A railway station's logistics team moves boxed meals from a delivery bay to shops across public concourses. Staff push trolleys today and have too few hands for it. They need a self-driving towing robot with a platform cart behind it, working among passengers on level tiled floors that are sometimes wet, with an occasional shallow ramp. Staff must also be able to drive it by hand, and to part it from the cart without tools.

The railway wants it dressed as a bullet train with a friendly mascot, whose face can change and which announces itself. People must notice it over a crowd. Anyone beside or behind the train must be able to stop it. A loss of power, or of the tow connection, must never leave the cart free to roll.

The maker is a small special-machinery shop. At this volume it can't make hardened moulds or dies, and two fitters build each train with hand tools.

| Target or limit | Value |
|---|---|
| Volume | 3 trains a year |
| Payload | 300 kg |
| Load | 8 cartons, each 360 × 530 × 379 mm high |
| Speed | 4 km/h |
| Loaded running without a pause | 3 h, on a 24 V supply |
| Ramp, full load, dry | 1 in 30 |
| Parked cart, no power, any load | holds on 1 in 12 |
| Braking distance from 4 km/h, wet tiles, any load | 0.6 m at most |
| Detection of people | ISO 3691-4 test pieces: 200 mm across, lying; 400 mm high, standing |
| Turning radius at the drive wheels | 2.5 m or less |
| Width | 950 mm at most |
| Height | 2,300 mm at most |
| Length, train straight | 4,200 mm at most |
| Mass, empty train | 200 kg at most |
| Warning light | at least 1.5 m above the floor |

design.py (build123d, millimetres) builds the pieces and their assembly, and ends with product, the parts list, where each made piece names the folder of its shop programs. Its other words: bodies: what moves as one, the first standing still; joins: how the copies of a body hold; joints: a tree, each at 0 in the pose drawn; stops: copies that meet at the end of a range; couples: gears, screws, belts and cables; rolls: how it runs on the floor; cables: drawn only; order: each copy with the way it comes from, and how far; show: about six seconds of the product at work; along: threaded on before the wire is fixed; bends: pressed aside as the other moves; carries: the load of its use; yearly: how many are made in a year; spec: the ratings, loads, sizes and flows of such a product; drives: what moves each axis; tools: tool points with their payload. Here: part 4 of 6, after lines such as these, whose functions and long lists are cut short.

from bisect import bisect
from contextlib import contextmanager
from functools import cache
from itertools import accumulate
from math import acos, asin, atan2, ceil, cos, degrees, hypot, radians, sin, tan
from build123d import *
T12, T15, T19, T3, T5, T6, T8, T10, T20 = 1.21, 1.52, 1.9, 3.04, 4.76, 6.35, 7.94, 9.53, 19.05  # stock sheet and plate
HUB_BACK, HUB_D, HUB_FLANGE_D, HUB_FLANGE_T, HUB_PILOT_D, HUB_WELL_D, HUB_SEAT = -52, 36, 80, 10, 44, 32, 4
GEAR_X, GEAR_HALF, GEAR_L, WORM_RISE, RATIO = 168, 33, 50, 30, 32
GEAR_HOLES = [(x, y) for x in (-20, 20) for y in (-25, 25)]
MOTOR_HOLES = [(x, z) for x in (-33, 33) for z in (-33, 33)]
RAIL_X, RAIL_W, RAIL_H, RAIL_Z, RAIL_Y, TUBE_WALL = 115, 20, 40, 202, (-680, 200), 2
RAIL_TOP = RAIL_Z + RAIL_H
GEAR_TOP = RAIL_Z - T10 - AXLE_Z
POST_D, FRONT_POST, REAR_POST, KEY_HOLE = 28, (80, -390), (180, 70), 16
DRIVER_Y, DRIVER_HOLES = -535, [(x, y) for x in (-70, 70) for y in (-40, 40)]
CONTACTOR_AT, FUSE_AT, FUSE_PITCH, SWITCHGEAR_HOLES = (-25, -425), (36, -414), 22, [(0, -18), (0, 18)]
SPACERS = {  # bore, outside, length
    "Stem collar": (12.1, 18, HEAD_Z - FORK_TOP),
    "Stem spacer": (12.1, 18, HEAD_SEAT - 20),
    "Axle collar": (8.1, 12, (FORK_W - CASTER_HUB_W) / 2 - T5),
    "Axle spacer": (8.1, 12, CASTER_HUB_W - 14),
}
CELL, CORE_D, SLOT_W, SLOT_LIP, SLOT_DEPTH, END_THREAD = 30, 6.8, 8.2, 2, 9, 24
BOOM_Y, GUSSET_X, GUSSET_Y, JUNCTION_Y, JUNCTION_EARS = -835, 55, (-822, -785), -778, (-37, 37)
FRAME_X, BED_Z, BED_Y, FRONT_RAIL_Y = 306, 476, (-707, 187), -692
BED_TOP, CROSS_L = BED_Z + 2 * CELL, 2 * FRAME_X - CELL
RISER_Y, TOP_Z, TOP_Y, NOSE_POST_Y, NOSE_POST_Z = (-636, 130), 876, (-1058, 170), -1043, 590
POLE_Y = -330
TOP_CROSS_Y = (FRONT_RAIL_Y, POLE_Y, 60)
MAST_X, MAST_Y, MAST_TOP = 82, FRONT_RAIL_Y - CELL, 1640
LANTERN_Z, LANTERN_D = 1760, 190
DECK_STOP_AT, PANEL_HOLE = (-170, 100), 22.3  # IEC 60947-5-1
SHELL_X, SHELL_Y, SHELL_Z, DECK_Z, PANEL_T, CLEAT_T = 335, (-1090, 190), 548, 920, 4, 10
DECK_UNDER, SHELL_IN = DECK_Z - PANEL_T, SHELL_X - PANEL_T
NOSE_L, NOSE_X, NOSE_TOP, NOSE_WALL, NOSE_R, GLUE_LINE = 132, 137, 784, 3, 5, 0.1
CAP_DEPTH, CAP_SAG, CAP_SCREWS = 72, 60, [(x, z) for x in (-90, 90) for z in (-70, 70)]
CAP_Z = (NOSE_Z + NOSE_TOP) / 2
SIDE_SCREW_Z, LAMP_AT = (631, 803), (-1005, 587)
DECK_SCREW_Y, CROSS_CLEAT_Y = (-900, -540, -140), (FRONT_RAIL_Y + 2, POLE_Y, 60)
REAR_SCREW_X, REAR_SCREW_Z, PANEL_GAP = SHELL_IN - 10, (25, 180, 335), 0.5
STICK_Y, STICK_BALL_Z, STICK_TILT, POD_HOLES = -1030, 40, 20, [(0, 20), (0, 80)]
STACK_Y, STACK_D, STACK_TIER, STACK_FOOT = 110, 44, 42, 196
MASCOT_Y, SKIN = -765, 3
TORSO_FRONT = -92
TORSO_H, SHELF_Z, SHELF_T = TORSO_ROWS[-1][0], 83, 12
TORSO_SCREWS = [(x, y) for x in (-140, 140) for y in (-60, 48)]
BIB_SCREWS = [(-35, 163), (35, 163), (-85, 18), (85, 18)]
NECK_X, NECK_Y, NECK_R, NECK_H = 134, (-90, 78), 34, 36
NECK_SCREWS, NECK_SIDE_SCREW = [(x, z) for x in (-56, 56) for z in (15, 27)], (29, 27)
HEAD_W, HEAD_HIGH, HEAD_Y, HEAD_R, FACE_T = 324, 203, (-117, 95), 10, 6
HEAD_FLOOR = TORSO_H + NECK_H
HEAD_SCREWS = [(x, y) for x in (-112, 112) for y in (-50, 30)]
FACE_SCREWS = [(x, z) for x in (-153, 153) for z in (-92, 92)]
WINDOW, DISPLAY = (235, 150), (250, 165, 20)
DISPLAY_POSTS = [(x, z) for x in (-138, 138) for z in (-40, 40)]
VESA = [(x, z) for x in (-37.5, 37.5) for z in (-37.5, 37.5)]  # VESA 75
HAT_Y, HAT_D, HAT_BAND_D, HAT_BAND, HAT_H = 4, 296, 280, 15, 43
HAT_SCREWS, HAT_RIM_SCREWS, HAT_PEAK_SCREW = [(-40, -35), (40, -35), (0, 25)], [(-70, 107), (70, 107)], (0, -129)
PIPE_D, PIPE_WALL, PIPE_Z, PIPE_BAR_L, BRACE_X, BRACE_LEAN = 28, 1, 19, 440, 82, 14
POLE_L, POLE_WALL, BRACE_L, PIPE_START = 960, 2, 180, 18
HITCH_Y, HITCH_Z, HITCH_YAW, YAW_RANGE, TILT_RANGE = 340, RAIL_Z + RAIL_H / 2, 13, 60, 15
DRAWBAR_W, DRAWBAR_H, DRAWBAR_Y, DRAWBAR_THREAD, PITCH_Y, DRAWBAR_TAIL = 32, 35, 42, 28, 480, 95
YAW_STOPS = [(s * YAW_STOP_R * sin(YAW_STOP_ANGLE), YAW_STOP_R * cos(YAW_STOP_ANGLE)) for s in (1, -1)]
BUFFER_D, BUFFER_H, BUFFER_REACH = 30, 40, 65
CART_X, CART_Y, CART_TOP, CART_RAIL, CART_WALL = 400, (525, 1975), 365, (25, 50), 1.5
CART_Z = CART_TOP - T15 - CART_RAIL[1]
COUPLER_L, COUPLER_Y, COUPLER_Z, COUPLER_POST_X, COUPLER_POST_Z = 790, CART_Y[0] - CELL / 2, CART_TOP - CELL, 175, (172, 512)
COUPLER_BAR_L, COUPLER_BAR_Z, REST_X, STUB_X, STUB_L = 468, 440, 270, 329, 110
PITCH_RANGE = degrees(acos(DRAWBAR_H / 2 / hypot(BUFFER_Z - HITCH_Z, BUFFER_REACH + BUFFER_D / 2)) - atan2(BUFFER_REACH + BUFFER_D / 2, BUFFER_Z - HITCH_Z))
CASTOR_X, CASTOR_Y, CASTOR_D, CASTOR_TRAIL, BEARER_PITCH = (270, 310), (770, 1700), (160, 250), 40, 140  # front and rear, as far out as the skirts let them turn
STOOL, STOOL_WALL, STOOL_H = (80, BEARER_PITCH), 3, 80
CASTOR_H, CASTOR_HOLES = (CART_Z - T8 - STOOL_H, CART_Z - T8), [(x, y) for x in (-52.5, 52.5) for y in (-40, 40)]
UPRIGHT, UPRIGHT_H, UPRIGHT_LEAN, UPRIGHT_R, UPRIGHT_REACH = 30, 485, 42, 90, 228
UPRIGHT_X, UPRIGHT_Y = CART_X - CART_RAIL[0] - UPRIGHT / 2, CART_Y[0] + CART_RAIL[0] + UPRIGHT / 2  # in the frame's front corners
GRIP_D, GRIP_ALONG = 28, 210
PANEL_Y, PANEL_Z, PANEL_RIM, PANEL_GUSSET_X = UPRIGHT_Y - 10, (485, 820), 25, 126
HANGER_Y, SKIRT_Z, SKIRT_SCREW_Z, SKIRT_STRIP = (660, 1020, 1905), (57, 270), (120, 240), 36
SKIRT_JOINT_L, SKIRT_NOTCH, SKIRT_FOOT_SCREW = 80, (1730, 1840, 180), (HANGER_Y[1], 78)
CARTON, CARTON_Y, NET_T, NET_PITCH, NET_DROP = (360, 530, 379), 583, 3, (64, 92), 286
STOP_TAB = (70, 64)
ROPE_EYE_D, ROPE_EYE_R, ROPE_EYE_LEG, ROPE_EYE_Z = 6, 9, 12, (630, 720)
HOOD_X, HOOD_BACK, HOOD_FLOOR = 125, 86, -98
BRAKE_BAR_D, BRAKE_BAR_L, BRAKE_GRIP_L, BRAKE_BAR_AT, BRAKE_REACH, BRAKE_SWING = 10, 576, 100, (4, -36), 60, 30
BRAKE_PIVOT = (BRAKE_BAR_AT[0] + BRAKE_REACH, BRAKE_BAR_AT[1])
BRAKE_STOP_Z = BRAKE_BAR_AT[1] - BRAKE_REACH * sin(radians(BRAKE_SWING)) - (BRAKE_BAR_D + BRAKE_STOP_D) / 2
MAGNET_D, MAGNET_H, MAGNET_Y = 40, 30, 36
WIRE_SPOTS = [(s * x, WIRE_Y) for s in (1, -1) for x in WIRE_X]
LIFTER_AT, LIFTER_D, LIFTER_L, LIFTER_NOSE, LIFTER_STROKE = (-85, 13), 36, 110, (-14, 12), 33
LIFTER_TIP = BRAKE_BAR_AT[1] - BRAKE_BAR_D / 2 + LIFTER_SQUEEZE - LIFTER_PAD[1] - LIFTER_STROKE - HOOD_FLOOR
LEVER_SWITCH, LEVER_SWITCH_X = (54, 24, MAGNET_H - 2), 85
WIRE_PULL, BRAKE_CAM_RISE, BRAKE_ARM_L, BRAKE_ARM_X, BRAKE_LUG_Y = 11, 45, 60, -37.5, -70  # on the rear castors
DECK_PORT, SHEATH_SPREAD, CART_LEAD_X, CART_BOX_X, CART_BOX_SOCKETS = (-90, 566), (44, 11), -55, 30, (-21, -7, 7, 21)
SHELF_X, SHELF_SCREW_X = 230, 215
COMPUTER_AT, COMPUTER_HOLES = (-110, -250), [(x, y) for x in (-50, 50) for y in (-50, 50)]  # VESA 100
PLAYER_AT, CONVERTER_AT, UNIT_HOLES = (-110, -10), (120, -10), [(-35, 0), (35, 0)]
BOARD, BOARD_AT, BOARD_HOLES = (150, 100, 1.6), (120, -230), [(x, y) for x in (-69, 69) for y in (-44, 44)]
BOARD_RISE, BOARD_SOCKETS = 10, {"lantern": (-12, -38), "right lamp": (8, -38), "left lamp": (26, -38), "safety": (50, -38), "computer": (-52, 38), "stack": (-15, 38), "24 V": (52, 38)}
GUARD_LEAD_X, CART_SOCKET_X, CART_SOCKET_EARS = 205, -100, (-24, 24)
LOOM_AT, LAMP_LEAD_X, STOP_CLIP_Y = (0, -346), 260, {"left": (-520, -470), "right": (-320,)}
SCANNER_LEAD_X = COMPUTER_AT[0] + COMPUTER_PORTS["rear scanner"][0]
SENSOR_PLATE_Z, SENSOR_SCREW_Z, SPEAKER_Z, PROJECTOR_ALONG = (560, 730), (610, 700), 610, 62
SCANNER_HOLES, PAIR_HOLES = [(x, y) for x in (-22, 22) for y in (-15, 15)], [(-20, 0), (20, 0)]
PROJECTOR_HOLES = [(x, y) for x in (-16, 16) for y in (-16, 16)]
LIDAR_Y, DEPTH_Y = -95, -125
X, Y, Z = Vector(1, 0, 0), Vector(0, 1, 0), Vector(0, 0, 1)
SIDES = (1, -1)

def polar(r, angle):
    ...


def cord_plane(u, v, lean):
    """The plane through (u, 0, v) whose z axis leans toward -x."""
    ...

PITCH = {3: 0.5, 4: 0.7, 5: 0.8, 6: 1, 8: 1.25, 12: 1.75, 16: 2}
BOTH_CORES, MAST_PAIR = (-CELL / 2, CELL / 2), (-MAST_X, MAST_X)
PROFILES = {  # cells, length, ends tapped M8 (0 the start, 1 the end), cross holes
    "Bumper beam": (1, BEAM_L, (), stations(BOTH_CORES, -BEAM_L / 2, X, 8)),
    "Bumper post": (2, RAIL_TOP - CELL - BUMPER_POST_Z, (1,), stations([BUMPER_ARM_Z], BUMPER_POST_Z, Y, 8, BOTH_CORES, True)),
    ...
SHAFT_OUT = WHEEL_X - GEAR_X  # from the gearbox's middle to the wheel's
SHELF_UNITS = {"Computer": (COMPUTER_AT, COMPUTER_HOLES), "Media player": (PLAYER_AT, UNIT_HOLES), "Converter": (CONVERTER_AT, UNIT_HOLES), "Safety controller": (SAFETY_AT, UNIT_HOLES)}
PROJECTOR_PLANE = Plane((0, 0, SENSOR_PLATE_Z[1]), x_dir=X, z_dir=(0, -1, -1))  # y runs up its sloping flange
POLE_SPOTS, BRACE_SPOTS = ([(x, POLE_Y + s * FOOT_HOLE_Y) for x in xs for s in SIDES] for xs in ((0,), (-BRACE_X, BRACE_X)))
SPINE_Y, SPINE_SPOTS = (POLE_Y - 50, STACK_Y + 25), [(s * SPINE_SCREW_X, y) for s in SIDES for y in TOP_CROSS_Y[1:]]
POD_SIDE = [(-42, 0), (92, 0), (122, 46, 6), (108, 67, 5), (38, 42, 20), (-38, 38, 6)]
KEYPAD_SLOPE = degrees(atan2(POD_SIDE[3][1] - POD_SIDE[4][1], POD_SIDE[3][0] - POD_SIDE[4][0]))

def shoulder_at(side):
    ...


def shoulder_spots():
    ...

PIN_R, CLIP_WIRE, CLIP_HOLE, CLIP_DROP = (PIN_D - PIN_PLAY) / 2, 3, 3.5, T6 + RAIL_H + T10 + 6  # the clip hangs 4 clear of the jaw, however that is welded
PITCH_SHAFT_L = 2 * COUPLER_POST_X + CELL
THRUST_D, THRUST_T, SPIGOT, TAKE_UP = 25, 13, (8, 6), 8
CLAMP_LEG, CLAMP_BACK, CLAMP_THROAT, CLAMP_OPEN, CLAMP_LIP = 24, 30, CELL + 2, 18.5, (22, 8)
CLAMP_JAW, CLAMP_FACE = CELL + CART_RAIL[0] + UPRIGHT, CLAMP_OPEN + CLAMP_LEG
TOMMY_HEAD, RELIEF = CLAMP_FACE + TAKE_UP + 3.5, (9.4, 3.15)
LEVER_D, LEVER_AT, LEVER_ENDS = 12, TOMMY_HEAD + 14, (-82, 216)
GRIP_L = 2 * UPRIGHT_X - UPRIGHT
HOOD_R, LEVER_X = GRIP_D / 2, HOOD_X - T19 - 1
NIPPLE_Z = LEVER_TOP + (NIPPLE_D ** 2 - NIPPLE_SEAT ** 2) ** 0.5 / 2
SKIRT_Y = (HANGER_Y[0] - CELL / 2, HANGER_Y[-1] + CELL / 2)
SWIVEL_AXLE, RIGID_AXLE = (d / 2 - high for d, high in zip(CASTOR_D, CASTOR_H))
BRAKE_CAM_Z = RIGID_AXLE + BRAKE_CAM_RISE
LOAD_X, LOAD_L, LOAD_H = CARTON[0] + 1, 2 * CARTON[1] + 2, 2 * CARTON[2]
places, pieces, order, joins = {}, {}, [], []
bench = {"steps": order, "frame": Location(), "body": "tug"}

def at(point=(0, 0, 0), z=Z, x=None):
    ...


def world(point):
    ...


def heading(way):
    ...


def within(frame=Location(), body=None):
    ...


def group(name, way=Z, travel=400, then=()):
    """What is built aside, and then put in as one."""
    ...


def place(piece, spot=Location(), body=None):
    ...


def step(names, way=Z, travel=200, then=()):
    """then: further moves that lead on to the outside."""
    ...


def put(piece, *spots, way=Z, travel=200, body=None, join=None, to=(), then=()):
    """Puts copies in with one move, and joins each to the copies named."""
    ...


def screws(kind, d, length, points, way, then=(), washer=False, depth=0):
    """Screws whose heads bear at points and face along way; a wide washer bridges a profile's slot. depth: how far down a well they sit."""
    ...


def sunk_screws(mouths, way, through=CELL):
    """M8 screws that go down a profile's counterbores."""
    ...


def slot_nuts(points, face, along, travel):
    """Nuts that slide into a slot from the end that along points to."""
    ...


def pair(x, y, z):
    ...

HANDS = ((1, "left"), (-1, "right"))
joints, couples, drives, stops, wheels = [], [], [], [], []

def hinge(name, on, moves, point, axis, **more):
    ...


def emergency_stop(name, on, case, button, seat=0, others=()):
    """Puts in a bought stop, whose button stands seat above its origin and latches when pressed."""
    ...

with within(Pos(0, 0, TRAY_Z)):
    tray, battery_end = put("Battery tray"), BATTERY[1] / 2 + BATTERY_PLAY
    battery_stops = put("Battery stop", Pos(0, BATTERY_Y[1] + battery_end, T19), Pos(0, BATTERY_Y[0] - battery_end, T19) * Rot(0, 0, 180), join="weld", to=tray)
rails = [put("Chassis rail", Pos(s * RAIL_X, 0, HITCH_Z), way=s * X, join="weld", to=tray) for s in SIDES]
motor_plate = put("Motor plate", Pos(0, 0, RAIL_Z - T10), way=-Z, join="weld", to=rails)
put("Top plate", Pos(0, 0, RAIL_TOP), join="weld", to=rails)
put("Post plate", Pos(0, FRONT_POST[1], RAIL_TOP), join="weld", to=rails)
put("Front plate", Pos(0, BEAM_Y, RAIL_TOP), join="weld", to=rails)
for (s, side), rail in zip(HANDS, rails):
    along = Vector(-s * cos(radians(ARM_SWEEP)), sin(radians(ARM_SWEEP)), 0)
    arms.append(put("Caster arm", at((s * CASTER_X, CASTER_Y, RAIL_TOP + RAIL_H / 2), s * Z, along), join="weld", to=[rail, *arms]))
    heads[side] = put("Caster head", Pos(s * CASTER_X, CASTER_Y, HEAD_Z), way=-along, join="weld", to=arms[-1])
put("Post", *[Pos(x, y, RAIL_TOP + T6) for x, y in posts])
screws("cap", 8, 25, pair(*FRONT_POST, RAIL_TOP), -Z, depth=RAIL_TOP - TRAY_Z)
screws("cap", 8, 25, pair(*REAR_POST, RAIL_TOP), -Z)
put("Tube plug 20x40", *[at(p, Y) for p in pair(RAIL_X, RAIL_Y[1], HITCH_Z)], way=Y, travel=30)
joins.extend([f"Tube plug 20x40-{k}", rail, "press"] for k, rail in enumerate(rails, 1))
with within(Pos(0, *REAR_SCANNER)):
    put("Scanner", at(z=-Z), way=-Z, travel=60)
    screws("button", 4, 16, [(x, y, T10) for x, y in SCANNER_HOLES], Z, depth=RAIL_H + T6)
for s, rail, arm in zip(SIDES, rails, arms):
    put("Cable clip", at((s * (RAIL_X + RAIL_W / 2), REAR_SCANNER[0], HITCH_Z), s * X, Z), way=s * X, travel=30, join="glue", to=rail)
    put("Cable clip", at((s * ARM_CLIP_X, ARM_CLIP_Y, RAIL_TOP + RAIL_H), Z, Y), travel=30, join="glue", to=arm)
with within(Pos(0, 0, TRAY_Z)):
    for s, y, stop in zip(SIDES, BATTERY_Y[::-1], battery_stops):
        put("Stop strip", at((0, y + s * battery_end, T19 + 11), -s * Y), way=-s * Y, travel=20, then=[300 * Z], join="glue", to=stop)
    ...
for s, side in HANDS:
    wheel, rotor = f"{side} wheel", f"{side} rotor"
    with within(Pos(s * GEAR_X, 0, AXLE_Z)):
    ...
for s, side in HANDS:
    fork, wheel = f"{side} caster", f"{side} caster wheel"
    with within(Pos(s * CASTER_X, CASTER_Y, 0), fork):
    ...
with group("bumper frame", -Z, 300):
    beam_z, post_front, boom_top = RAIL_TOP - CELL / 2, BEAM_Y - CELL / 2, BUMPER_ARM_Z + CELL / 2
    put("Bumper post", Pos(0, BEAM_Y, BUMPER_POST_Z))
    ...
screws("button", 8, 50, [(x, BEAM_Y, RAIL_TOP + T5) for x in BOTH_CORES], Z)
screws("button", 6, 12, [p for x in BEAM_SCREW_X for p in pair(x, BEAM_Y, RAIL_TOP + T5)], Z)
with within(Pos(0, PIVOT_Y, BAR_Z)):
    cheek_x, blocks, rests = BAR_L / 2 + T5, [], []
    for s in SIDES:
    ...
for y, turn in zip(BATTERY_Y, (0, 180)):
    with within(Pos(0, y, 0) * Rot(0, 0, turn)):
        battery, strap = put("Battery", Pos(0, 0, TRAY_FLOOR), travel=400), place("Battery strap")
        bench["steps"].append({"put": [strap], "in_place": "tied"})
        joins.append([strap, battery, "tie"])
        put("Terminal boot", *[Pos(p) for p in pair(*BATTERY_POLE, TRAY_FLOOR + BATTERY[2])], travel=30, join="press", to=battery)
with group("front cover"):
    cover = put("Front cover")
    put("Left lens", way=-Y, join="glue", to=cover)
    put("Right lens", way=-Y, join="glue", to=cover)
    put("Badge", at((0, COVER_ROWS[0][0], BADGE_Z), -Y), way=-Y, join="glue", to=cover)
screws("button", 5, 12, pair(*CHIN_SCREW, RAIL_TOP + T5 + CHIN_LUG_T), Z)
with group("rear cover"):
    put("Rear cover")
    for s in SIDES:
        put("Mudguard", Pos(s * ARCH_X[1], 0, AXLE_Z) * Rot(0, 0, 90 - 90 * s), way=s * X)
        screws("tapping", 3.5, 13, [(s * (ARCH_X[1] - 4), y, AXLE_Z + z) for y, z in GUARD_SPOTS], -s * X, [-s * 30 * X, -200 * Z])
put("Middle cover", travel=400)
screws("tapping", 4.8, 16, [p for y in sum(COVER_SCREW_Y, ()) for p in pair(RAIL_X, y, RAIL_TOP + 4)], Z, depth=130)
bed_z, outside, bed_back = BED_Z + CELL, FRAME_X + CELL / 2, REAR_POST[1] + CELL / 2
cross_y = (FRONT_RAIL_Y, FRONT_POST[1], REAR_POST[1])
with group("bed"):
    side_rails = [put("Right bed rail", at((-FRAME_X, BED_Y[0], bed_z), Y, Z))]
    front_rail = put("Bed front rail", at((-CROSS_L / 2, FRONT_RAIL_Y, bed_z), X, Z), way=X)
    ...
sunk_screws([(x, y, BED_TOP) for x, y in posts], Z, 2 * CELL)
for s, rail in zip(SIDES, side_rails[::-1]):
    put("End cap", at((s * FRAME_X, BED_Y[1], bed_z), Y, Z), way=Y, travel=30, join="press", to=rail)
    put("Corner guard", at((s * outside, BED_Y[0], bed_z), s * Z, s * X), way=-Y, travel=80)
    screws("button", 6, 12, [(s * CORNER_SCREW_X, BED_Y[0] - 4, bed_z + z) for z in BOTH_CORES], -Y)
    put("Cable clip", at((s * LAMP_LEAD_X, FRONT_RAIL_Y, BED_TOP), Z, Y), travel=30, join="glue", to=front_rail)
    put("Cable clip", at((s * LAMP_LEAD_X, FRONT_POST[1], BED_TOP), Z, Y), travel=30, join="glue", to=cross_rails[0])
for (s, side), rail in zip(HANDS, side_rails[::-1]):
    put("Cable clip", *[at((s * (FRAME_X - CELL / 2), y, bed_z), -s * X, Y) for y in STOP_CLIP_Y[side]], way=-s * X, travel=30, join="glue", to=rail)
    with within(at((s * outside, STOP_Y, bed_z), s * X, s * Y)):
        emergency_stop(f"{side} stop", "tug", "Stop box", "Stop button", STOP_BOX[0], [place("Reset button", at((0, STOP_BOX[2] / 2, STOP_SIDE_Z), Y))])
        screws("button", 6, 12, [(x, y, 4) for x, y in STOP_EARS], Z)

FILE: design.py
with group("electronics"), within(Pos(0, 0, BED_TOP)):
    shelf = put("Electronics plate")
    board_spots = [(BOARD_AT[0] + x, BOARD_AT[1] + y) for x, y in BOARD_HOLES]
    put("Standoff", *[Pos(x, y, 0) for x, y in board_spots], way=-Z, travel=30, join="press", to=shelf)
    put("Loom grommet", Pos(*LOOM_AT, 0), travel=20)
    put("Cable clip", *[at((x, REAR_POST[1] - 25, T19), Z, Y) for x in (SCANNER_LEAD_X, GUARD_LEAD_X)], travel=30, join="glue", to=shelf)
    for piece, ((u, v), spots) in SHELF_UNITS.items():
        put(piece, Pos(u, v, T19))
        screws("button", 4, 8, [(u + x, v + y, 0) for x, y in spots], -Z)
    put("Stop board", Pos(*BOARD_AT, BOARD_RISE))
    screws("button", 3, 6, [(x, y, BOARD_RISE + BOARD[2]) for x, y in board_spots], Z)
screws("button", 6, 10, [p for y in cross_y[1:] for p in pair(SHELF_SCREW_X, y, BED_TOP + T19)], Z)
with within(at((CART_SOCKET_X, bed_back, BED_TOP - CELL / 2), Y, -X)):
    step([place("Cart socket"), place("Cart plug")])
    screws("button", 6, 12, [(x, 0, 4) for x in CART_SOCKET_EARS], Z)

top_z = TOP_Z + CELL / 2
with group("top frame"):
    put("Top cross rail", *[at((-CROSS_L / 2, y, top_z), X, Z) for y in TOP_CROSS_Y])
    for s, side in HANDS:
        put(f"{side.title()} top rail", at((s * FRAME_X, TOP_Y[0], top_z), Y, Z), way=s * X)
        sunk_screws([(s * outside, y, top_z) for y in TOP_CROSS_Y], s * X)
        slot_nuts([(s * FRAME_X, y, TOP_Z + CELL) for y in DECK_SCREW_Y], Z, Y, 1100)
        put("Nose post", Pos(s * FRAME_X, NOSE_POST_Y, NOSE_POST_Z), way=-Z)
        slot_nuts([(s * outside, NOSE_POST_Y, z) for z in SIDE_SCREW_Z], s * X, -Z, 250)
    sunk_screws(pair(FRAME_X, NOSE_POST_Y, TOP_Z + CELL), Z)
    put("Spine", Pos(0, 0, DECK_UNDER - CLEAT_T / 2))
    screws("button", 6, 40, [(x, y, TOP_Z) for x, y in SPINE_SPOTS], -Z, washer=True)
sunk_screws([(x, y, TOP_Z + CELL) for x, y, _ in risers], Z)

mast_screw_z, mast_front = (bed_z - CELL / 2, bed_z + CELL / 2, top_z), MAST_Y - CELL / 2
put("Mast", *[Pos(x, MAST_Y, BED_Z) for x in MAST_PAIR], way=-Y, travel=450)
slot_nuts([(x, MAST_Y + CELL / 2, z) for x in MAST_PAIR for z in mast_screw_z], Y, Z, 1200)
screws("button", 6, 40, [(x, FRONT_RAIL_Y + CELL / 2, z) for x in MAST_PAIR for z in mast_screw_z], Y, washer=True)
slot_nuts([(x, mast_front, z) for x in MAST_PAIR for z in SENSOR_SCREW_Z], -Y, Z, 1100)
with group("front sensors", -Y), within(Pos(0, mast_front, 0)):
    put("Sensor plate")
    with within(Location(PROJECTOR_PLANE) * Pos(0, PROJECTOR_ALONG, 0)):
        put("Projector", Pos(0, 0, T3))
        screws("button", 4, 10, [(x, y, 0) for x, y in PROJECTOR_HOLES], -Z)
    put("Speaker", at((0, -T3, SPEAKER_Z), -Y), way=-Y)
    screws("button", 4, 10, [(x, 0, SPEAKER_Z) for x, _ in PAIR_HOLES], Y)
screws("button", 6, 10, [(x, mast_front - T3, z) for x in MAST_PAIR for z in SENSOR_SCREW_Z], -Y)

# The shell is solvent-bonded on its cleats; the torso, the joystick and the braces' feet are screwed to it from below.
cleat_z, MASCOT = DECK_UNDER - CLEAT_T, Pos(0, MASCOT_Y, DECK_Z)
with group("shell", travel=1200):
    deck = put("Deck", Pos(0, 0, DECK_UNDER))
    put("Deck cleat", *[Pos(p) for p in pair(FRAME_X, 0, cleat_z)], way=-Z, join="glue", to=deck)
    put("Cross cleat", *[Pos(0, y, cleat_z) * Rot(0, 0, turn) for y in CROSS_CLEAT_Y for turn in (0, 180)], way=-Z, join="glue", to=deck)
    bulkhead = put("Bulkhead", at((0, SHELL_Y[0] + CLEAT_T, SHELL_Z), -Y), way=-Z, join="glue", to=deck)
    panels = []
    for s, cleat in zip(SIDES, ("Deck cleat-1", "Deck cleat-2")):
        panels.append(put("Side panel", at((s * (SHELL_X - PANEL_T / 2) - PANEL_T / 2, 0, 0), X, Y), way=s * X, join="glue", to=[cleat, bulkhead]))
        put("Corner cleat", at((s * REAR_SCREW_X, SHELL_Y[1] - PANEL_T, SHELL_Z), -Y), way=-Z, join="glue", to=[cleat, panels[-1]])
        put("Side pad", at((s * (SHELL_IN - CLEAT_T / 2) - CLEAT_T / 2, NOSE_POST_Y, 0), X, Y), way=-s * X, join="glue", to=panels[-1])
    with within(at((0, SHELL_Y[0] - GLUE_LINE, CAP_Z), -Y)):
        put("Nose", join="glue", to=[bulkhead, *panels, deck])
        put("Nose cap", Pos(0, 0, NOSE_L))
        screws("tapping", 4.2, 16, [(x, y, NOSE_L - NOSE_WALL) for x, y in CAP_SCREWS], -Z, [-200 * Z, -400 * Y])
    with group("torso"), within(MASCOT):
        put("Torso")
        for s in SIDES:
            put("Mascot arm", shoulder_at(s), way=-Y)
        screws("tapping", 4.8, 22, [(x, y, SHELF_Z - SHELF_T) for x, y in shoulder_spots()], -Z)
        put("Bib", Pos(0, TORSO_FRONT, 0), way=-Y)
        screws("tapping", 3.5, 13, [(x, TORSO_FRONT - 3, z) for x, z in BIB_SCREWS], -Y)
    screws("tapping", 4.2, 16, [(x, MASCOT_Y + y, DECK_UNDER) for x, y in TORSO_SCREWS], -Z)
    with within(Pos(0, STICK_Y, DECK_Z)):
        keypad_at = Pos(0, *POD_SIDE[4][:2]) * Rot(KEYPAD_SLOPE, 0, 0) * Pos(0, 38, 0)
        pod, stick = place("Joystick pod"), place("Joystick", Pos(0, 0, STICK_BALL_Z), "joystick")
        step([pod, stick, place("Keypad", keypad_at)])
        screws("button", 4, 10, [(x, y, -PANEL_T) for x, y in POD_HOLES], -Z)
        joints.append({"name": "joystick", "type": "ball", "on": "tug", "moves": "joystick", "at": world((0, 0, STICK_BALL_Z)), "axis": [0, 0, 1],
                       "range": [-STICK_TILT, STICK_TILT], "holds_by": "hand"})  # a gimbal that doesn't turn, centred by a spring inside the module
    with group("pipe frame"), within(Pos(0, POLE_Y, DECK_Z + PIPE_Z)):
        pole = put("Pole", Pos(0, 0, PIPE_START))
        fork = put("Pipe fork", way=-Z, travel=300, join="glue", to=pole)
        feet = [put("Pole foot", Pos(0, 0, -PIPE_Z), way=-Z, join="glue", to=pole)]
        for s in SIDES:
            socket = cord_plane(s * BRACE_X, 0, s * BRACE_LEAN)
            brace = put("Brace", Location(socket) * Pos(0, 0, PIPE_START), way=-socket.z_dir, travel=60, join="glue", to=fork)
            feet.append(put("Brace foot", Pos(s * BRACE_X, 0, -PIPE_Z) * Rot(0, 0, 90 - 90 * s), way=-socket.z_dir, travel=60, join="glue", to=brace))
        pipe = put("Cross pipe", at((-PIPE_BAR_L / 2, 0, 0), X), way=X, travel=400, join="glue", to=feet)
        for s in SIDES:
            put("Pipe cap", at((s * PIPE_BAR_L / 2, 0, 0), s * X), way=s * X, travel=40, join="press", to=pipe)
        put("Camera mount", Pos(0, 0, PIPE_START + POLE_L), travel=50, join="glue", to=pole)
        put("Camera", Pos(0, 0, PIPE_START + POLE_L + 8), travel=30)
    screws("tapping", 4.2, 16, [(x, y, DECK_UNDER) for x, y in BRACE_SPOTS], -Z)
put("Panel sleeve", *[Pos(x, y, DECK_Z + CLEAT_T) for x, y in POLE_SPOTS], travel=30)
screws("button", 6, 25, [(x, y, DECK_Z + CLEAT_T + 1) for x, y in POLE_SPOTS], Z)
with within(Pos(0, STACK_Y, DECK_Z)):
    tiers = [place(f"{colour} tier", Pos(0, 0, STACK_FOOT + k * STACK_TIER)) for k, colour in enumerate(("Green", "Amber", "Red"))]
    step([place("Stack pole"), place("Stack base", Pos(0, 0, STACK_FOOT - 40)), *tiers, place("Stack cap", Pos(0, 0, STACK_FOOT + 3 * STACK_TIER))])
    put("Panel nut M16", at((0, 0, -PANEL_T - CLEAT_T), -Z), way=-Z, travel=30, then=[200 * Y])
with within(Pos(*DECK_STOP_AT, DECK_Z)):
    emergency_stop("deck stop", "tug", "Stop switch", "Switch button")
    put("Panel nut M22", at((0, 0, -PANEL_T), -Z), way=-Z, travel=40, then=[200 * Y])
for s in SIDES:
    put("Cleat sleeve", *[Pos(s * FRAME_X, y, DECK_UNDER) for y in DECK_SCREW_Y], travel=30)
    screws("button", 6, 18, [(s * FRAME_X, y, DECK_UNDER + 1) for y in DECK_SCREW_Y], Z)
    put("Panel sleeve", *[at((s * SHELL_X, NOSE_POST_Y, z), s * X) for z in SIDE_SCREW_Z], way=s * X, travel=30)
    screws("button", 6, 22, [(s * (SHELL_X + 1), NOSE_POST_Y, z) for z in SIDE_SCREW_Z], s * X)
    lamp = at((s * SHELL_X, *LAMP_AT), s * X)
    step([place("Lamp body", lamp), place("Lamp lens", lamp)], s * X, 50)
    put("Panel nut M22", at((s * SHELL_IN, *LAMP_AT), -s * X), way=-s * X, travel=40, then=[-150 * Z, s * 200 * X])
put("Rear panel", at((0, SHELL_Y[1], SHELL_Z), -Y), way=Y)
screws("tapping", 4.2, 13, [p for z in REAR_SCREW_Z for p in pair(REAR_SCREW_X, SHELL_Y[1], SHELL_Z + z)], Y)

with within(MASCOT):
    head_z, hat_z = HEAD_FLOOR + HEAD_HIGH / 2, HEAD_FLOOR + HEAD_HIGH
    with group("head", travel=650):
        put("Head", Pos(0, 0, head_z))
        with group("hat"), within(Pos(0, HAT_Y, hat_z)):
            put("Hat")
            put("Hat base", way=-Z)
            screws("tapping", 3.5, 13, [(x, y, 0) for x, y in HAT_RIM_SCREWS], -Z)
        screws("tapping", 3.5, 16, [(x, HAT_Y + y, hat_z - SKIN) for x, y in HAT_SCREWS], -Z)
        put("Neck", Pos(0, 0, TORSO_H), way=-Z)
        screws("tapping", 3.5, 13, [(x, y, HEAD_FLOOR - SKIN) for x, y in HEAD_SCREWS], -Z)
    screws("tapping", 3.5, 13, [(x, NECK_Y[0], TORSO_H + z) for x, z in NECK_SCREWS], -Y)
    for s in SIDES:
        screws("tapping", 3.5, 13, [(s * NECK_X, NECK_SIDE_SCREW[0], TORSO_H + NECK_SIDE_SCREW[1])], s * X)
    with within(at((0, HEAD_Y[0] + FACE_T, head_z), -Y)):
        with group("face", travel=100):
            put("Window", Pos(0, 0, -2), way=-Z, join="glue", to=put("Face"))
            put("Display", Pos(0, 0, -2 - DISPLAY[2]), way=-Z)
            put("Display plate", Pos(0, 0, -2 - DISPLAY[2] - T15), way=-Z)
            screws("button", 4, 8, [(x, y, -2 - DISPLAY[2] - T15) for x, y in VESA], -Z)
            screws("tapping", 3.5, 13, [(x, y, -2 - DISPLAY[2] - T15) for x, y in DISPLAY_POSTS], -Z)
        screws("tapping", 3.5, 16, [(x, y, 3) for x, y in FACE_SCREWS], Z)
    screws("tapping", 3.5, 13, [(HAT_PEAK_SCREW[0], HAT_Y + HAT_PEAK_SCREW[1], hat_z)], -Z)

with within(Pos(0, MAST_Y, MAST_TOP)):
    with group("mast head"):
        put("Mast bridge")
        put("Lidar", at((0, LIDAR_Y + 25, 0), -Z), way=-Z)
        screws("button", 4, 12, [(x, y + LIDAR_Y + 25, T5) for x, y in SCANNER_HOLES if y < 0], Z)
        put("Depth camera", Pos(0, DEPTH_Y, T5))
        step([place("Lantern base", Pos(0, 0, T5)), place("Lantern globe", Pos(0, 0, LANTERN_Z - MAST_TOP))])
        screws("button", 4, 12, [(x, DEPTH_Y, 0) for x, _ in UNIT_HOLES] + [(x * 1.5, 0, 0) for x, _ in PAIR_HOLES], -Z)
    screws("button", 8, 20, [(x, 0, T5) for x in MAST_PAIR], Z)

for x, y in YAW_STOPS:
    put("Yaw stop", Pos(x, HITCH_Y + y, RAIL_Z), way=Y, travel=80)
    screws("button", 8, 70, [(x, HITCH_Y + y, RAIL_TOP + T6)], Z)
    put("Locknut M8", at((x, HITCH_Y + y, RAIL_Z - T10), -Z), way=-Z, travel=30)
put("Jaw bush", Pos(0, HITCH_Y, RAIL_Z), travel=15, then=[80 * Y], join="press", to=motor_plate)

# The coupling frame stays on the cart; the cart is uncoupled at the hitch pin, and its drawbar then rests on a rubber buffer.
CART = Pos(0, HITCH_Y, 0) * Rot(0, 0, -HITCH_YAW)
HOOD = Pos(0, UPRIGHT_Y - GRIP_ALONG * sin(radians(UPRIGHT_LEAN)), CART_TOP + UPRIGHT_H + GRIP_ALONG * cos(radians(UPRIGHT_LEAN)))
TAIL_STOP = at((0, CART_Y[1] - (CART_RAIL[0] - T3) / 2, CART_Z - STOP_TAB[1] / 2), Y, -X)
CLIP_Y = (CASTOR_Y[0] - BEARER_PITCH / 2, CASTOR_Y[0] + BEARER_PITCH / 2, sum(CASTOR_Y) / 2, CASTOR_Y[1] + BEARER_PITCH / 2)  # the cross rails that carry cable clips

with within(CART, "cart"):
    beam_front, bar_top = COUPLER_Y - CELL / 2, COUPLER_BAR_Z + CELL / 2

    # The cart's frame is MIG welded, then coated.
    with group("cart", Y, 300):
        rail_z, rail_x, end = CART_Z + CART_RAIL[1] / 2, CART_X - CART_RAIL[0] / 2, CART_RAIL[0] / 2
        cart_rails = put("Cart side rail", *[Pos(p) for p in pair(rail_x, CART_Y[0], rail_z)])
        for s, rail in zip(SIDES, cart_rails):
            put("Crush sleeve", *[Pos(s * rail_x, y, CART_Z) for y in HANGER_Y], join="weld", to=rail)
        ends = put("Cart cross rail", Pos(0, CART_Y[0] + end, rail_z), Pos(0, CART_Y[1] - end, rail_z), join="weld", to=cart_rails)
        joist = put("Cart cross rail", Pos(0, sum(CASTOR_Y) / 2, rail_z), join="weld", to=cart_rails)
        front_bearers, rear_bearers = (put("Cart cross rail", *[Pos(0, y + s * BEARER_PITCH / 2, rail_z) for s in SIDES], join="weld", to=cart_rails) for y in CASTOR_Y)
        for s in SIDES:
            stool = put("Castor stool", Pos(s * CASTOR_X[0], CASTOR_Y[0], CART_Z - STOOL_H), way=-Z, join="weld", to=front_bearers)
            for x, y, z, seat in zip(CASTOR_X, CASTOR_Y, CASTOR_H, (stool, rear_bearers)):
                put("Castor plate", Pos(s * x, y, z), way=-Z, join="weld", to=seat)
        cart_deck = put("Cart deck", Pos(0, CART_Y[0], CART_TOP - T15), join="weld", to=[*cart_rails, *ends, joist, *front_bearers, *rear_bearers])
        uprights = [put("Upright", at((s * UPRIGHT_X, UPRIGHT_Y, CART_Z), Z, -Y), join="weld", to=[ends[0], rail]) for s, rail in zip(SIDES, cart_rails)]
        end_panel = put("End panel", Pos(0, PANEL_Y, PANEL_Z[0]), way=-Y, join="weld", to=uprights)
        put("Panel gusset", *[at((s * PANEL_GUSSET_X - T19 / 2, PANEL_Y, PANEL_Z[1]), X, Y) for s in SIDES], way=-Y, join="weld", to=end_panel)
        for p, upright in zip(pair(UPRIGHT_X, UPRIGHT_Y - UPRIGHT / 2, ROPE_EYE_Z[0]), uprights):
            put("Rope eye", at(p, -Y, Z), way=-Y, travel=40, join="weld", to=upright)
        put("Stop tab", TAIL_STOP, way=-Z, travel=40, join="weld", to=ends[1])
        with within(HOOD):
            grip = put("Cart handle", at((-GRIP_L / 2, 0, 0), X), join="weld", to=uprights)
            hood = put("Brake cover", way=-Y, join="weld", to=grip)
            for s in SIDES:
                put("Brake cheek", at((s * (HOOD_X - T19 / 2) - T19 / 2, 0, 0), X, Y), way=s * X, travel=20, then=[-130 * Z, -200 * Y], join="weld", to=[hood, grip])

            magnet = put("Brake magnet", at((0, MAGNET_Y, HOOD_R), -Z), way=Y, travel=100)
            screws("button", 5, 10, [(0, MAGNET_Y, HOOD_R + T15)], Z)
            brake_stop = put("Brake stop", at((0, -HOOD_R, BRAKE_STOP_Z), Y), travel=30, then=[150 * Y])
            screws("button", 5, 10, [(0, -HOOD_R - T15, BRAKE_STOP_Z)], -Y)
            for x, y in WIRE_SPOTS:
                with group(f"adjuster {x}", -Z, 60):
                    put("Cable adjuster", Pos(x, y, HOOD_FLOOR))
                    put("Thin nut M6", at((x, y, HOOD_FLOOR - T15), -Z), travel=30)
                put("Thin nut M6", Pos(x, y, HOOD_FLOOR), travel=45, then=[100 * Y])
            with within(Pos(*LIFTER_AT, HOOD_FLOOR)):
                with group("lifter", -Z, 60):
                    lifter = [place("Lifter case"), place("Lifter rod", body="brake lifter")]
                    step(lifter)
                    put("Thin nut M16x1.5", at((0, 0, -T15), -Z), travel=40)
                put("Thin nut M16x1.5", travel=45, then=[150 * Y])
                lifter_pad = put("Lifter pad", Pos(0, 0, LIFTER_TIP), body="brake lifter", travel=30, then=[150 * Y])
                joints.append({"name": "brake lifter", "type": "slide", "on": "cart", "moves": "brake lifter", "at": world((0, 0, 0)), "axis": heading(Z), "range": [0, LIFTER_STROKE]})
                stops += [{"joint": "brake lifter", "at": stroke, "between": lifter[::-1]} for stroke in (0, LIFTER_STROKE)]
                drives.append({"joint": "brake lifter", "by": lifter, "rated": 200, "peak": 200, "speed": 35, "brake": False})
            put("Lever switch", at((LEVER_SWITCH_X, MAGNET_Y, HOOD_R), -Z), way=Y, travel=100)
            screws("button", 4, 8, [(LEVER_SWITCH_X + x, MAGNET_Y, HOOD_R + T15) for x, _ in PAIR_HOLES], Z)
            with within(body="brake lever"):
                lever = put("Brake lever", way=Y, travel=120)
                collars = put("Bar collar", *[at((s * (LEVER_X - T3), *BRAKE_BAR_AT), -s * X, Y) for s in SIDES], way=Y, travel=120)
                brake_bar = put("Brake bar", at((-BRAKE_BAR_L / 2, *BRAKE_BAR_AT), X), way=X, travel=700, join="clamp", to=collars)
                for s in SIDES:
                    tape = place("Brake grip", at((s * BRAKE_BAR_L / 2, *BRAKE_BAR_AT), -s * X))
                    bench["steps"].append({"put": [tape], "in_place": "wound"})
                    joins.append([tape, brake_bar, "glue"])
            for s in SIDES:
                with within(at((s * (HOOD_X - T19), *BRAKE_PIVOT), -s * X)):
                    put("Axle collar", travel=12, then=[s * 10 * Y, 100 * X])
                    screws("button", 8, 25, [(0, 0, -T19)], -Z)
                    put("Locknut M8", Pos(0, 0, SPACERS["Axle collar"][2]), travel=20, then=[s * 10 * Y, 100 * X])
            put("Cable nipple", *[Pos(x, y, NIPPLE_Z) for x, y in WIRE_SPOTS], body="brake lever", travel=10, then=[100 * Y])
            hinge("brake lever", "cart", "brake lever", (0, *BRAKE_PIVOT), X, range=[0, BRAKE_SWING], holds_by=[lever, magnet])
            stops += [{"joint": "brake lever", "at": 0, "between": [lever, magnet]}, {"joint": "brake lever", "at": BRAKE_SWING, "between": [brake_bar, brake_stop]}]
        put("Deck grommet", Pos(*DECK_PORT, CART_TOP - T15), travel=20, then=[-100 * Y])
        front_lanes, rear_lanes = ([DECK_PORT[0] + s * spread for s in SIDES] for spread in SHEATH_SPREAD)
        for y, rail, lanes in zip(CLIP_Y, (*front_bearers[::-1], joist, rear_bearers[0]), (front_lanes, [*rear_lanes, 0], [*rear_lanes, 0], [0])):
            put("Cable clip", *[at((x, y, CART_Z), -Z, Y) for x in lanes], way=-Z, travel=30, join="glue", to=rail)
        with within(TAIL_STOP):
            emergency_stop("tail stop", "cart", "Stop switch", "Switch button")
            put("Panel nut M22", at((0, 0, -T3), -Z), way=-Z, travel=40, then=[-100 * Y])
        lean = Vector(0, *polar(1, 90 + UPRIGHT_LEAN))
        for p, upright in zip(pair(UPRIGHT_X, UPRIGHT_Y, CART_TOP + UPRIGHT_H), uprights):
            put("Tube plug 30x30", at(lean * UPRIGHT_REACH + p, lean), way=lean, travel=30, join="press", to=upright)
        for s, side in HANDS:
            put("Cart corner", at((s * CART_X, CART_Y[1], rail_z), s * Z, s * X), way=Y, join="glue", to=cart_rails[s < 0])
            swivel = f"cart {side} swivel"
            for x, y, z, kind in zip(CASTOR_X, CASTOR_Y, CASTOR_H, ("front", "rear")):
                wheel, brake = f"cart {side} {kind} wheel", f"cart {side} {kind} brake"
                with within(Pos(s * x, y, z)):
                    if kind == "front":
                        axle, fork = (0, CASTOR_TRAIL, SWIVEL_AXLE), swivel
                        unit = [place("Brake rod", body=brake), place("Swivel plate"), place("Swivel fork", body=swivel), place("Swivel wheel", at(axle, X), wheel)]
                        hinge(swivel, "cart", swivel, (0, 0, -20), Z)
                        joints.append({"name": brake, "type": "slide", "on": "cart", "moves": brake, "at": world((0, 0, 0)), "axis": heading(-Z), "range": [0, WIRE_PULL]})
                        stops += [{"joint": brake, "at": pull, "between": unit[:2]} for pull in (0, WIRE_PULL)]
                        couples.append({"follows": brake, "drive": "brake lever", "ratio": WIRE_PULL / BRAKE_SWING, "cable": True})
                    else:
                        axle, fork = (0, 0, RIGID_AXLE), "cart"
                        unit = [place("Brake arm", Pos(0, 0, BRAKE_CAM_Z), brake), place("Rigid fork"), place("Rigid wheel", at(axle, X), wheel)]
                        hinge(brake, "cart", brake, (0, 0, BRAKE_CAM_Z), -X)
                        couples.append({"follows": brake, "drive": "brake lever", "ratio": round(degrees(WIRE_PULL / BRAKE_ARM_L) / BRAKE_SWING, 2), "cable": True})
                    step(unit, -Z)
                    screws("cap", 8, 16, [(u, v, -6) for u, v in CASTOR_HOLES], -Z)
                    hinge(wheel, fork, wheel, axle, X)
                    wheels.append([wheel, unit[-1]])
            hanger_x, face = s * rail_x, s * (rail_x + CELL / 2)
            put("Skirt hanger", *[Pos(hanger_x, y, SKIRT_Z[0] + 10) for y in HANGER_Y], way=-Z)
            screws("button", 8, 70, [(hanger_x, y, CART_TOP) for y in HANGER_Y], Z)
            slot_nuts([(face, y, z) for y in HANGER_Y for z in SKIRT_SCREW_Z], s * X, -Z, 200)
            slot_nuts([(face, *SKIRT_FOOT_SCREW)], s * X, -Z, 40)
            slot_nuts([(hanger_x, SKIRT_Y[0], z - 20) for z in SKIRT_SCREW_Z], -Y, -Z, 200)
            skirt = put("Skirt", at((face + s * T15 / 2 - T15 / 2, 0, 0), X, Y), way=s * X)
            put("Skirt joint", at((face + s * 1.5 * T15 - T15 / 2, HANGER_Y[1], 0), X, Y), way=s * X)
            screws("button", 6, 10, [(face + s * layers * T15, y, z) for y, layers in zip(HANGER_Y, (1, 2, 1)) for z in SKIRT_SCREW_Z], s * X)
            screws("button", 6, 10, [(face + s * T15, *SKIRT_FOOT_SCREW)], s * X)
            put("Skirt strip", at((face + s * (T15 + 4) - 4, 0, 0), X, Y), way=s * X, join="glue", to=skirt)
            put("Skirt guard", at((hanger_x, SKIRT_Y[0] - T3 * (s < 0), 0), -s * Y, s * X), way=-Y)
            screws("button", 6, 10, [(hanger_x, SKIRT_Y[0] - T3, z - 20) for z in SKIRT_SCREW_Z], -Y)

        with group("coupling frame", -Z, 70, [-300 * Y]):
            with within(Pos(0, 0, HITCH_Z), "drawbar"):
                drawbar = put("Drawbar")
                for s in SIDES:
                    put("Bush", at((s * DRAWBAR_W / 2, PITCH_Y, 0), s * X), way=s * X, travel=30, join="press", to=drawbar)
                with group("rod end", -Y, 60):
                    step([place("Rod end"), place("Rod end ball", body="tug")])
                    put("Thin nut M16", at((0, DRAWBAR_Y, 0), -Y), way=Y, travel=50)
            put("Pitch shaft", at((-PITCH_SHAFT_L / 2, PITCH_Y, HITCH_Z), X), way=X, travel=250)
            coupler_posts, beam_slots = [], [COUPLER_Z + z for z in BOTH_CORES]
            for s in SIDES:
                put("Pitch spacer", at((s * (COUPLER_POST_X - CELL / 2), PITCH_Y, HITCH_Z), -s * X), way=s * X)
                coupler_posts.append(put("Coupler post", Pos(s * COUPLER_POST_X, PITCH_Y, COUPLER_POST_Z[0]), way=s * X))
                screws("button", 8, 20, [(s * PITCH_SHAFT_L / 2, PITCH_Y, HITCH_Z)], s * X, washer=True)
            with group("coupler beam"):
                coupler_beam = put("Coupler beam", at((-COUPLER_L / 2, COUPLER_Y, COUPLER_Z), X, Z))
                slot_nuts([p for z in beam_slots for x in (0, CELL) for p in pair(COUPLER_POST_X + x, beam_front, z)], -Y, X, 630)
                slot_nuts(pair(38, COUPLER_Y, COUPLER_Z - CELL), -Z, X, 460)
                slot_nuts([p for x in (-20, 20) for p in pair(REST_X + x, COUPLER_Y, CART_TOP)], Z, X, 720)
                put("Coupler stub", *[Pos(p) for p in pair(STUB_X, COUPLER_Y, CART_TOP)])
                sunk_screws(pair(STUB_X, COUPLER_Y, COUPLER_Z - CELL), -Z, 2 * CELL)
                put("Buffer plate", Pos(0, PITCH_Y, COUPLER_Z - CELL - T8), way=-Z)
                screws("button", 6, 16, pair(38, COUPLER_Y, COUPLER_Z - CELL - T8), -Z)
                buffers = put("Buffer", *[at((0, PITCH_Y + s * BUFFER_REACH, COUPLER_Z - CELL - T8), -Z) for s in SIDES], way=-Z, travel=30)
            with group("coupler bar"):
                coupler_bar = put("Coupler bar", at((-COUPLER_BAR_L / 2, COUPLER_Y, COUPLER_BAR_Z), X, Z))
                slot_nuts(pair(COUPLER_POST_X, beam_front, COUPLER_BAR_Z), -Y, X, 440)
                slot_nuts(pair(COUPLER_POST_X, COUPLER_Y, bar_top) + [(CART_BOX_X + x, COUPLER_Y, bar_top) for x in JUNCTION_EARS], Z, X, 440)
            screws("button", 6, 40, [p for z in (*beam_slots, COUPLER_BAR_Z) for p in pair(COUPLER_POST_X, PITCH_Y - CELL / 2, z)], -Y, washer=True)
            slot_nuts(pair(COUPLER_POST_X, beam_front, bar_top + CELL / 2), Y, Z, 60)
            put("Small bracket", *[at(p, Z, Y) for p in pair(COUPLER_POST_X, beam_front, bar_top)])
            screws("button", 6, 12, pair(COUPLER_POST_X, COUPLER_Y, bar_top + 4), Z)
            screws("button", 6, 12, pair(COUPLER_POST_X, beam_front + 4, bar_top + CELL / 2), Y)
            for s, post in zip(SIDES, coupler_posts):
                flank = s * (COUPLER_POST_X + CELL / 2)
                slot_nuts([(flank, PITCH_Y, z) for z in beam_slots], s * X, Z, 220)
                put("Small bracket", *[at((flank, beam_front, z), -Y, s * X) for z in beam_slots], way=-Y, travel=60)
                screws("button", 6, 12, [(flank + s * CELL / 2, beam_front - 4, z) for z in beam_slots], -Y)
                screws("button", 6, 12, [(flank + s * 4, PITCH_Y, z) for z in beam_slots], s * X)
                put("Small end cap", Pos(s * COUPLER_POST_X, PITCH_Y, COUPLER_POST_Z[1]), travel=30, join="press", to=post)
                put("Small end cap", at((s * COUPLER_BAR_L / 2, COUPLER_Y, COUPLER_BAR_Z), s * X), way=s * X, travel=30, join="press", to=coupler_bar)
            put("Cable clip", Pos(CART_LEAD_X, COUPLER_Y, bar_top), travel=30, join="glue", to=coupler_bar)
            put("Cart junction box", Pos(CART_BOX_X, COUPLER_Y, bar_top))
            screws("button", 6, 12, [(CART_BOX_X + x, COUPLER_Y, bar_top + 4) for x in JUNCTION_EARS], Z)
            for s in SIDES:
                put("Clamp", at((s * UPRIGHT_X + T20 / 2, beam_front, COUPLER_Z), -X, -Y), way=s * X, travel=60)
                with within(at((s * UPRIGHT_X, beam_front, COUPLER_Z), -Y, Vector(-s * sin(radians(9)), 0, cos(radians(9))))):
                    put("Thrust pad", way=-s * Y, travel=80)
                    tommy = put("Clamp screw", travel=60)
                    put("Clamp lever", at((0, 0, LEVER_AT), X), way=X, travel=120, join="glue", to=tommy)
                put("End cap", at((s * COUPLER_L / 2, COUPLER_Y, COUPLER_Z), s * X, Z), way=s * X, travel=30, join="press", to=coupler_beam)
        for s in SIDES:
            put("Rest plate", at((s * REST_X, COUPLER_Y, CART_TOP + T5 * (s < 0)), s * Z, s * X), travel=20, then=[200 * Y])
        screws("button", 6, 12, [p for x in (-20, 20) for p in pair(REST_X + x, COUPLER_Y, CART_TOP + T5)], Z)

    with within(Pos(0, 0, RAIL_TOP + T6), "tug"):
        hitch_pin = put("Hitch pin", travel=100)
        put("R-clip", Pos(0, 0, -CLIP_DROP), way=X, travel=50, join="clamp", to=hitch_pin)
    tilt, pitch = [-TILT_RANGE, TILT_RANGE], round(PITCH_RANGE, 1)
    joints.append({"name": "hitch", "type": "ball", "on": "tug", "moves": "drawbar", "at": world((0, 0, HITCH_Z)), "axis": [0, 0, 1],
                   "range": {"tilt": tilt, "lean": tilt, "turn": [HITCH_YAW - YAW_RANGE, HITCH_YAW + YAW_RANGE]}})
    hinge("hitch pitch", "drawbar", "cart", (0, PITCH_Y, HITCH_Z), X, range=[-pitch, pitch])
    stops += [{"joint": "hitch.turn", "at": HITCH_YAW - s * YAW_RANGE, "between": [drawbar, f"Yaw stop-{k + 1}"]} for k, s in enumerate(SIDES)]
    stops += [{"joint": "hitch pitch", "at": -s * pitch, "between": [drawbar, buffer]} for s, buffer in zip(SIDES, buffers)]

    cartons = []
    for tier in range(2):
        for row in range(2):
            for s in SIDES:
                spot = Pos(s * (CARTON[0] / 2 + 1), CARTON_Y + CARTON[1] / 2 + row * (CARTON[1] + 2), CART_TOP + tier * CARTON[2])
                cartons.append(put("Carton", spot, travel=800, join="rests", to=cartons[-4] if tier else cart_deck))
    put("Net", Pos(0, CARTON_Y + LOAD_L / 2, CART_TOP + LOAD_H), travel=600, join="rests", to=cartons[4:])  # its hem ropes also tie it down


# ---------------------------------------------------------------- materials, finishes and bought parts

def made(material, finish, *names, folder=None, **more):
    for name in names:
        pieces[name] = {"folder": folder or name.lower().replace(" ", "_"), "material": material, "finish": finish, **more}


def bought(what, name, finish, grams, material="ABS", **more):
    pieces[name] = {"bought": what, "finish": finish, "material": material, "grams": grams, **more}


def thread(d, start, end, male=False, pitch=None):
    return {"male": male, "d": d, "pitch": pitch or PITCH[d], "from": list(start), "to": list(end)}


def m4_below(spots):
    return [thread(4, (x, y, 0), (x, y, 9)) for x, y in spots]


STEEL, PLATE, BAR, PROFILE = "mild steel S235", "aluminium 5052-H32", "aluminium 6061-T6", "aluminium 6063-T6"
BLACK, BLUE, WHITE, RESIN, IVORY = "#1c1c1e paint", "#3c6ca4 paint", "#f2f3f5 plastic", "#f0efe9 plastic", "#e9d9bd paint"

made(STEEL, BLACK, "Chassis rail", "Caster arm", "Caster head", "Front plate", "Post plate", "Top plate", "Motor plate", "Battery tray", "Battery stop", "Fork crown", "Fork blade")
made(STEEL, BLUE, "Cart side rail", "Crush sleeve", "Cart cross rail", "Cart deck", "Castor stool", "Castor plate", "Upright", "End panel", "Panel gusset", "Cart handle", "Brake cover", "Brake cheek",
     "Rope eye", "Stop tab")
made(STEEL, BLACK, "Brake bar")
made(STEEL, "zinc steel", "Buffer plate", "Rest plate", "Bumper cheek", "Bumper block", "Brake lever")
made(STEEL, "zinc steel", "Clamp", threads=[thread(12, (CLAMP_OPEN, 0, T20 / 2), (CLAMP_FACE, 0, T20 / 2))])
made("alloy steel 42CrMo4", "zinc steel", "Clamp screw", threads=[thread(12, (0, 0, THRUST_T), (0, 0, TOMMY_HEAD - RELIEF[1]), True)])
made("alloy steel 42CrMo4", BLACK, "Clamp lever")
made(STEEL, IVORY, "Pole", "Brace", "Cross pipe")
made("steel C45", "zinc steel", "Hub", "Stem", "Hitch pin")
made("free-cutting steel 11SMnPb30", "zinc steel", *SPACERS)
made("stainless steel 304", "stainless steel", "Bumper arm")
made("phosphor bronze", "bronze", "Bush", "Jaw bush")
made(PROFILE, "aluminium", *PROFILES)
made(BAR, "aluminium", "Post", "Rim", "Drawbar", "Pitch spacer", "Spine")
made(PLATE, "aluminium", "Bumper gusset", "Electronics plate", "Sensor plate", "Scanner bracket", "Mast bridge", "Display plate", "Skirt", "Badge")
made(PLATE, "#e4e2d8 paint", "Tread plate")
made(PLATE, "#e0c22c paint", "Skirt guard", "Skirt joint")
made("foam", "#e0c22c plastic", "Skirt strip")
made("ABS", "black plastic", "Battery pad")
made("ABS", WHITE, "Deck", "Side panel", "Rear panel", "Bulkhead", "Deck cleat", "Cross cleat", "Corner cleat", "Side pad", "Nose", "Hat base")
made("acrylic", "#35505a plastic", "Window")
made("PA12", RESIN, "Torso", "Bib", "Mascot arm", "Neck", "Head", "Face", "Hat")
made("PA12", BLACK, "Front cover", "Middle cover", "Rear cover")
made("acetal (POM)", "#1c1c1e plastic", "Hoop")
made("PA12", "#a3141f paint", "Mudguard")
made("PA12", "#7a1a20 paint", "Left lens", "Right lens")
made("PA12", "#a5a3aa paint", "Nose cap")
made("PA12", "#dfe0cc plastic", "Corner guard")
made("PA12", IVORY, "Pole foot", "Brace foot", "Pipe fork")
made("FR4", "green plastic", "Stop board")

for name, standard in (("Locknut M8", "ISO7040 M8"), ("Locknut M12", "ISO7040 M12"), ("Washer M12", "ISO7089 M12"), ("Standoff", "STANDOFF M3x10"),
                       ("Thin nut M6", "ISO4035 M6"), ("Thin nut M16", "ISO4035 M16"), ("Thin nut M16x1.5", "ISO4035 M16x1.5"),
                       *[(f"Bearing {size} {ring_}", f"BEARING {size}") for size in ("6201", "608") for ring_ in ("inner", "outer")]):
    pieces[name] = {"bought": standard}

GEARBOX = "worm gearbox 32:1, 30 mm centres, 17 mm keyed shaft"
MOTOR = "DC motor 24 V 250 W 3000 rpm with 2 N m power-off brake and 500 line encoder"
STACK, LAMP, STOP, JOYSTICK = "LED stack light 24 V 3 W", "amber LED lamp 24 V 1 W", "emergency stop box 24 V, 2 NC, latching, with a lit reset button", "wheelchair joystick module 12 V, spring-centred"
SWIVEL = "swivel castor 160 x 50, 200 kg, with spring-applied 10 N m drum brake, released by cable through the stem with 30 N"
RIGID, LANTERN = "rigid castor 250 x 50, 200 kg, with spring-applied 30 N m drum brake, released by cable with 80 N", "globe lantern, LED 24 V 6 W"
ROD_END, BREAKAWAY = "rod end M16, male, ISO 12240-4 K, maintenance-free", "magnetic pull-apart connector 24 V 2 A, keyed, ten poles"
PANEL_STOP, LIFTER = "emergency stop switch 22 mm, 24 V, 2 NC, latching", "spring-return linear actuator 24 V 15 W, 200 N, 33 mm stroke, 35 mm/s, with limit switch and M16 x 1.5 nose"
bought(GEARBOX, "Gearbox case", "#8d9094 paint", 620, "aluminium A380", threads=[thread(6, (x, y, GEAR_TOP), (x, y, GEAR_TOP - 14)) for x, y in GEAR_HOLES]
       + [thread(5, (x, -GEAR_L, WORM_RISE + z), (x, 10 - GEAR_L, WORM_RISE + z)) for x, z in MOTOR_HOLES])
bought(GEARBOX, "Output shaft", "steel", 480, "steel C45", threads=[thread(12, (0, 0, SHAFT_OUT + HUB_SEAT - 2), (0, 0, SHAFT_OUT + HUB_SEAT + 20), True)])
bought(GEARBOX, "Worm", "steel", 90, "case-hardening steel 16MnCr5")
bought(GEARBOX, "Gearbox bearing inner", "steel", 22, "bearing steel 100Cr6")
bought(GEARBOX, "Gearbox bearing outer", "steel", 47, "bearing steel 100Cr6")
bought(GEARBOX, "Gearbox seal", "black rubber", 10, "rubber NBR")
bought(GEARBOX, "Gearbox cap", "black rubber", 10, "rubber NBR")
bought(MOTOR, "Motor stator", "#55585c paint", 1450, STEEL)
bought(MOTOR, "Motor rotor", "copper", 950, STEEL)
bought(MOTOR, "Brake", "zinc steel", 450, STEEL)
bought(MOTOR, "Encoder", "black plastic", 30)
bought("parallel key DIN 6885 A 5 x 5 x 32", "Key", "steel", 6, "steel C45")
bought("solid press-on tyre 260 x 76", "Tyre", "black rubber", 1300, "rubber NR")
bought("castor wheel 200 x 50", "Caster core", "#6b6d70 plastic", 220, "PA6")
bought("castor wheel 200 x 50", "Caster tyre", "black rubber", 480, "rubber NR")
bought("tube plug 20 x 40", "Tube plug 20x40", "black plastic", 8, "TPE")
bought("tube plug 30 x 30", "Tube plug 30x30", "#4a7fc0 plastic", 10, "TPE")
bought("flanged compression limiter 6.4 x 8 x 14", "Panel sleeve", "brass", 2, "brass C360")
bought("flanged compression limiter 6.4 x 8 x 10", "Cleat sleeve", "brass", 2, "brass C360")
bought("tube plug 32 x 50", "Caster cap", "black plastic", 10, "TPE")
bought("LiFePO4 battery 12.8 V 50 Ah, U1, with handle, for series use; protection board and thermistor inside: 60 A, 100 A for 10 s, short-circuit cut-off", "Battery", "#2b2c2e plastic", 6200)
bought("lashing strap 25 x 1000, polyester webbing with a plastic cam buckle", "Battery strap", "#1c1c1e fabric", 45, "fabric")
bought("self-adhesive cellular rubber strip 15 x 1.5, 100 long", "Stop strip", "black rubber", 1, "rubber EPDM")
bought("insulating boot for a 16 mm battery terminal", "Terminal boot", "black rubber", 4, "rubber EPDM")
bought("two-channel motor driver 24 V 2 x 40 A with safe torque off, separately fed brake outputs and charge inhibit", "Motor driver", "#222 paint", 850, "aluminium A380", threads=m4_below(DRIVER_HOLES))
bought("contactor 24 V 100 A, coil 3 W, with mirror contact", "Contactor", "black plastic", 260, "PBT-GF30 V0", threads=m4_below(SWITCHGEAR_HOLES))
bought("fuse holder with 15 A, 60 A and 10 A fuses, 32 V", "Fuse holder", "black plastic", 130, "PBT-GF30 V0", threads=m4_below(SWITCHGEAR_HOLES))
bought("battery isolator switch 24 V 100 A", "Isolator", "black plastic", 130, "PBT-GF30 V0", threads=[thread(24, (0, 0, 0), (0, 0, 12), True, 1.5)])
bought("charging socket 24 V 8 A, three poles", "Charging socket", "black plastic", 30, "PBT-GF30 V0", threads=[thread(24, (0, 0, 0), (0, 0, 10), True, 1.5)])
for size in (16, 22, 24):
    bought(f"panel nut M{size} x 1.5", f"Panel nut M{size}", "black plastic", 3, "PA6", threads=[thread(size, (0, 0, 0), (0, 0, 4), pitch=1.5)])
bought("thick washer DIN 7349 M8", "Wide washer M8", "zinc steel", 9, STEEL)
bought("thick washer 6.4 x 25 x 4", "Wide washer M6", "zinc steel", 14, "steel C45")
bought("thin nut M8 x 1", "Panel nut M8", "nickel", 3, "brass C360", threads=[thread(8, (0, 0, 0), (0, 0, 4), pitch=1)])
bought("grommet 24 x 18", "Tray grommet", "black rubber", 2, "rubber EPDM")
bought("grommet 24 x 18 for 1.5 sheet", "Deck grommet", "black rubber", 2, "rubber EPDM")
bought("grommet 44 x 38", "Loom grommet", "black rubber", 5, "rubber EPDM")
bought("slot nut M6 with spring ball, slot 8", "Slot nut", "zinc steel", 7, STEEL, threads=[thread(6, (0, 0, -0.4), (0, 0, -6))])

bought("corner bracket 35 x 35 x 28, series 30", "Corner bracket", "aluminium", 24, "aluminium A380")
bought("corner bracket 28 x 28 x 20, series 30", "Small bracket", "aluminium", 12, "aluminium A380")
bought("profile end cap 30 x 60", "End cap", "#dfe0d8 plastic", 7, "TPE")
bought("profile end cap 30 x 30", "Small end cap", "#c9cacc plastic", 4, "TPE")
bought("pressure-sensitive safety edge 24 V, four-wire, 620 long", "Safety edge", "#3a3b3d plastic", 220, "rubber EPDM")
bought("shoulder screw ISO 7379 10 x 20 M8", "Shoulder screw", "blackened steel", 28, "alloy steel 42CrMo4", threads=[thread(8, (0, 0, 0), (0, 0, -16), True)])
bought("safety proximity switch M8 24 V, two OSSD outputs", "Proximity switch", "nickel", 15, "brass C360", threads=[thread(8, (0, 0, 0), (0, 0, 26), True, 1)])
bought("sensor junction box, three M8 sockets", "Junction box", "black plastic", 45, "PA6")
bought(STOP, "Stop box", "#e6e4d8 plastic", 180)
bought(STOP, "Stop button", "#c62a2e plastic", 20)
bought(STOP, "Reset button", "#f2c9cf plastic", 10, "PC")
bought(PANEL_STOP, "Stop switch", "#e0c22c plastic", 25, "PA6", threads=[thread(22, (0, 0, 0), (0, 0, -18), True, 1.5)])
bought(PANEL_STOP, "Switch button", "#c62a2e plastic", 15)
bought("safety controller 24 V 4 W, PL d, with monitored reset, contactor feedback, twelve two-channel inputs and five two-channel outputs of 2 A", "Safety controller", "#e0c22c plastic", 300, "PC",
       threads=m4_below(UNIT_HOLES))
bought(BREAKAWAY, "Cart socket", "black plastic", 35, "PA6")
bought(BREAKAWAY, "Cart plug", "black plastic", 20, "PA6")
bought("fanless navigation computer 12 V 30 W", "Computer", "#2c2e31 paint", 1100, PROFILE, threads=m4_below(COMPUTER_HOLES))
bought("display and audio computer 12 V 8 W, with two switched 12 V outputs", "Media player", "#2c2e31 paint", 200, PROFILE, threads=m4_below(UNIT_HOLES))
bought("DC converter 24 V to 12 V 120 W", "Converter", "aluminium", 320, PROFILE, threads=m4_below(UNIT_HOLES))
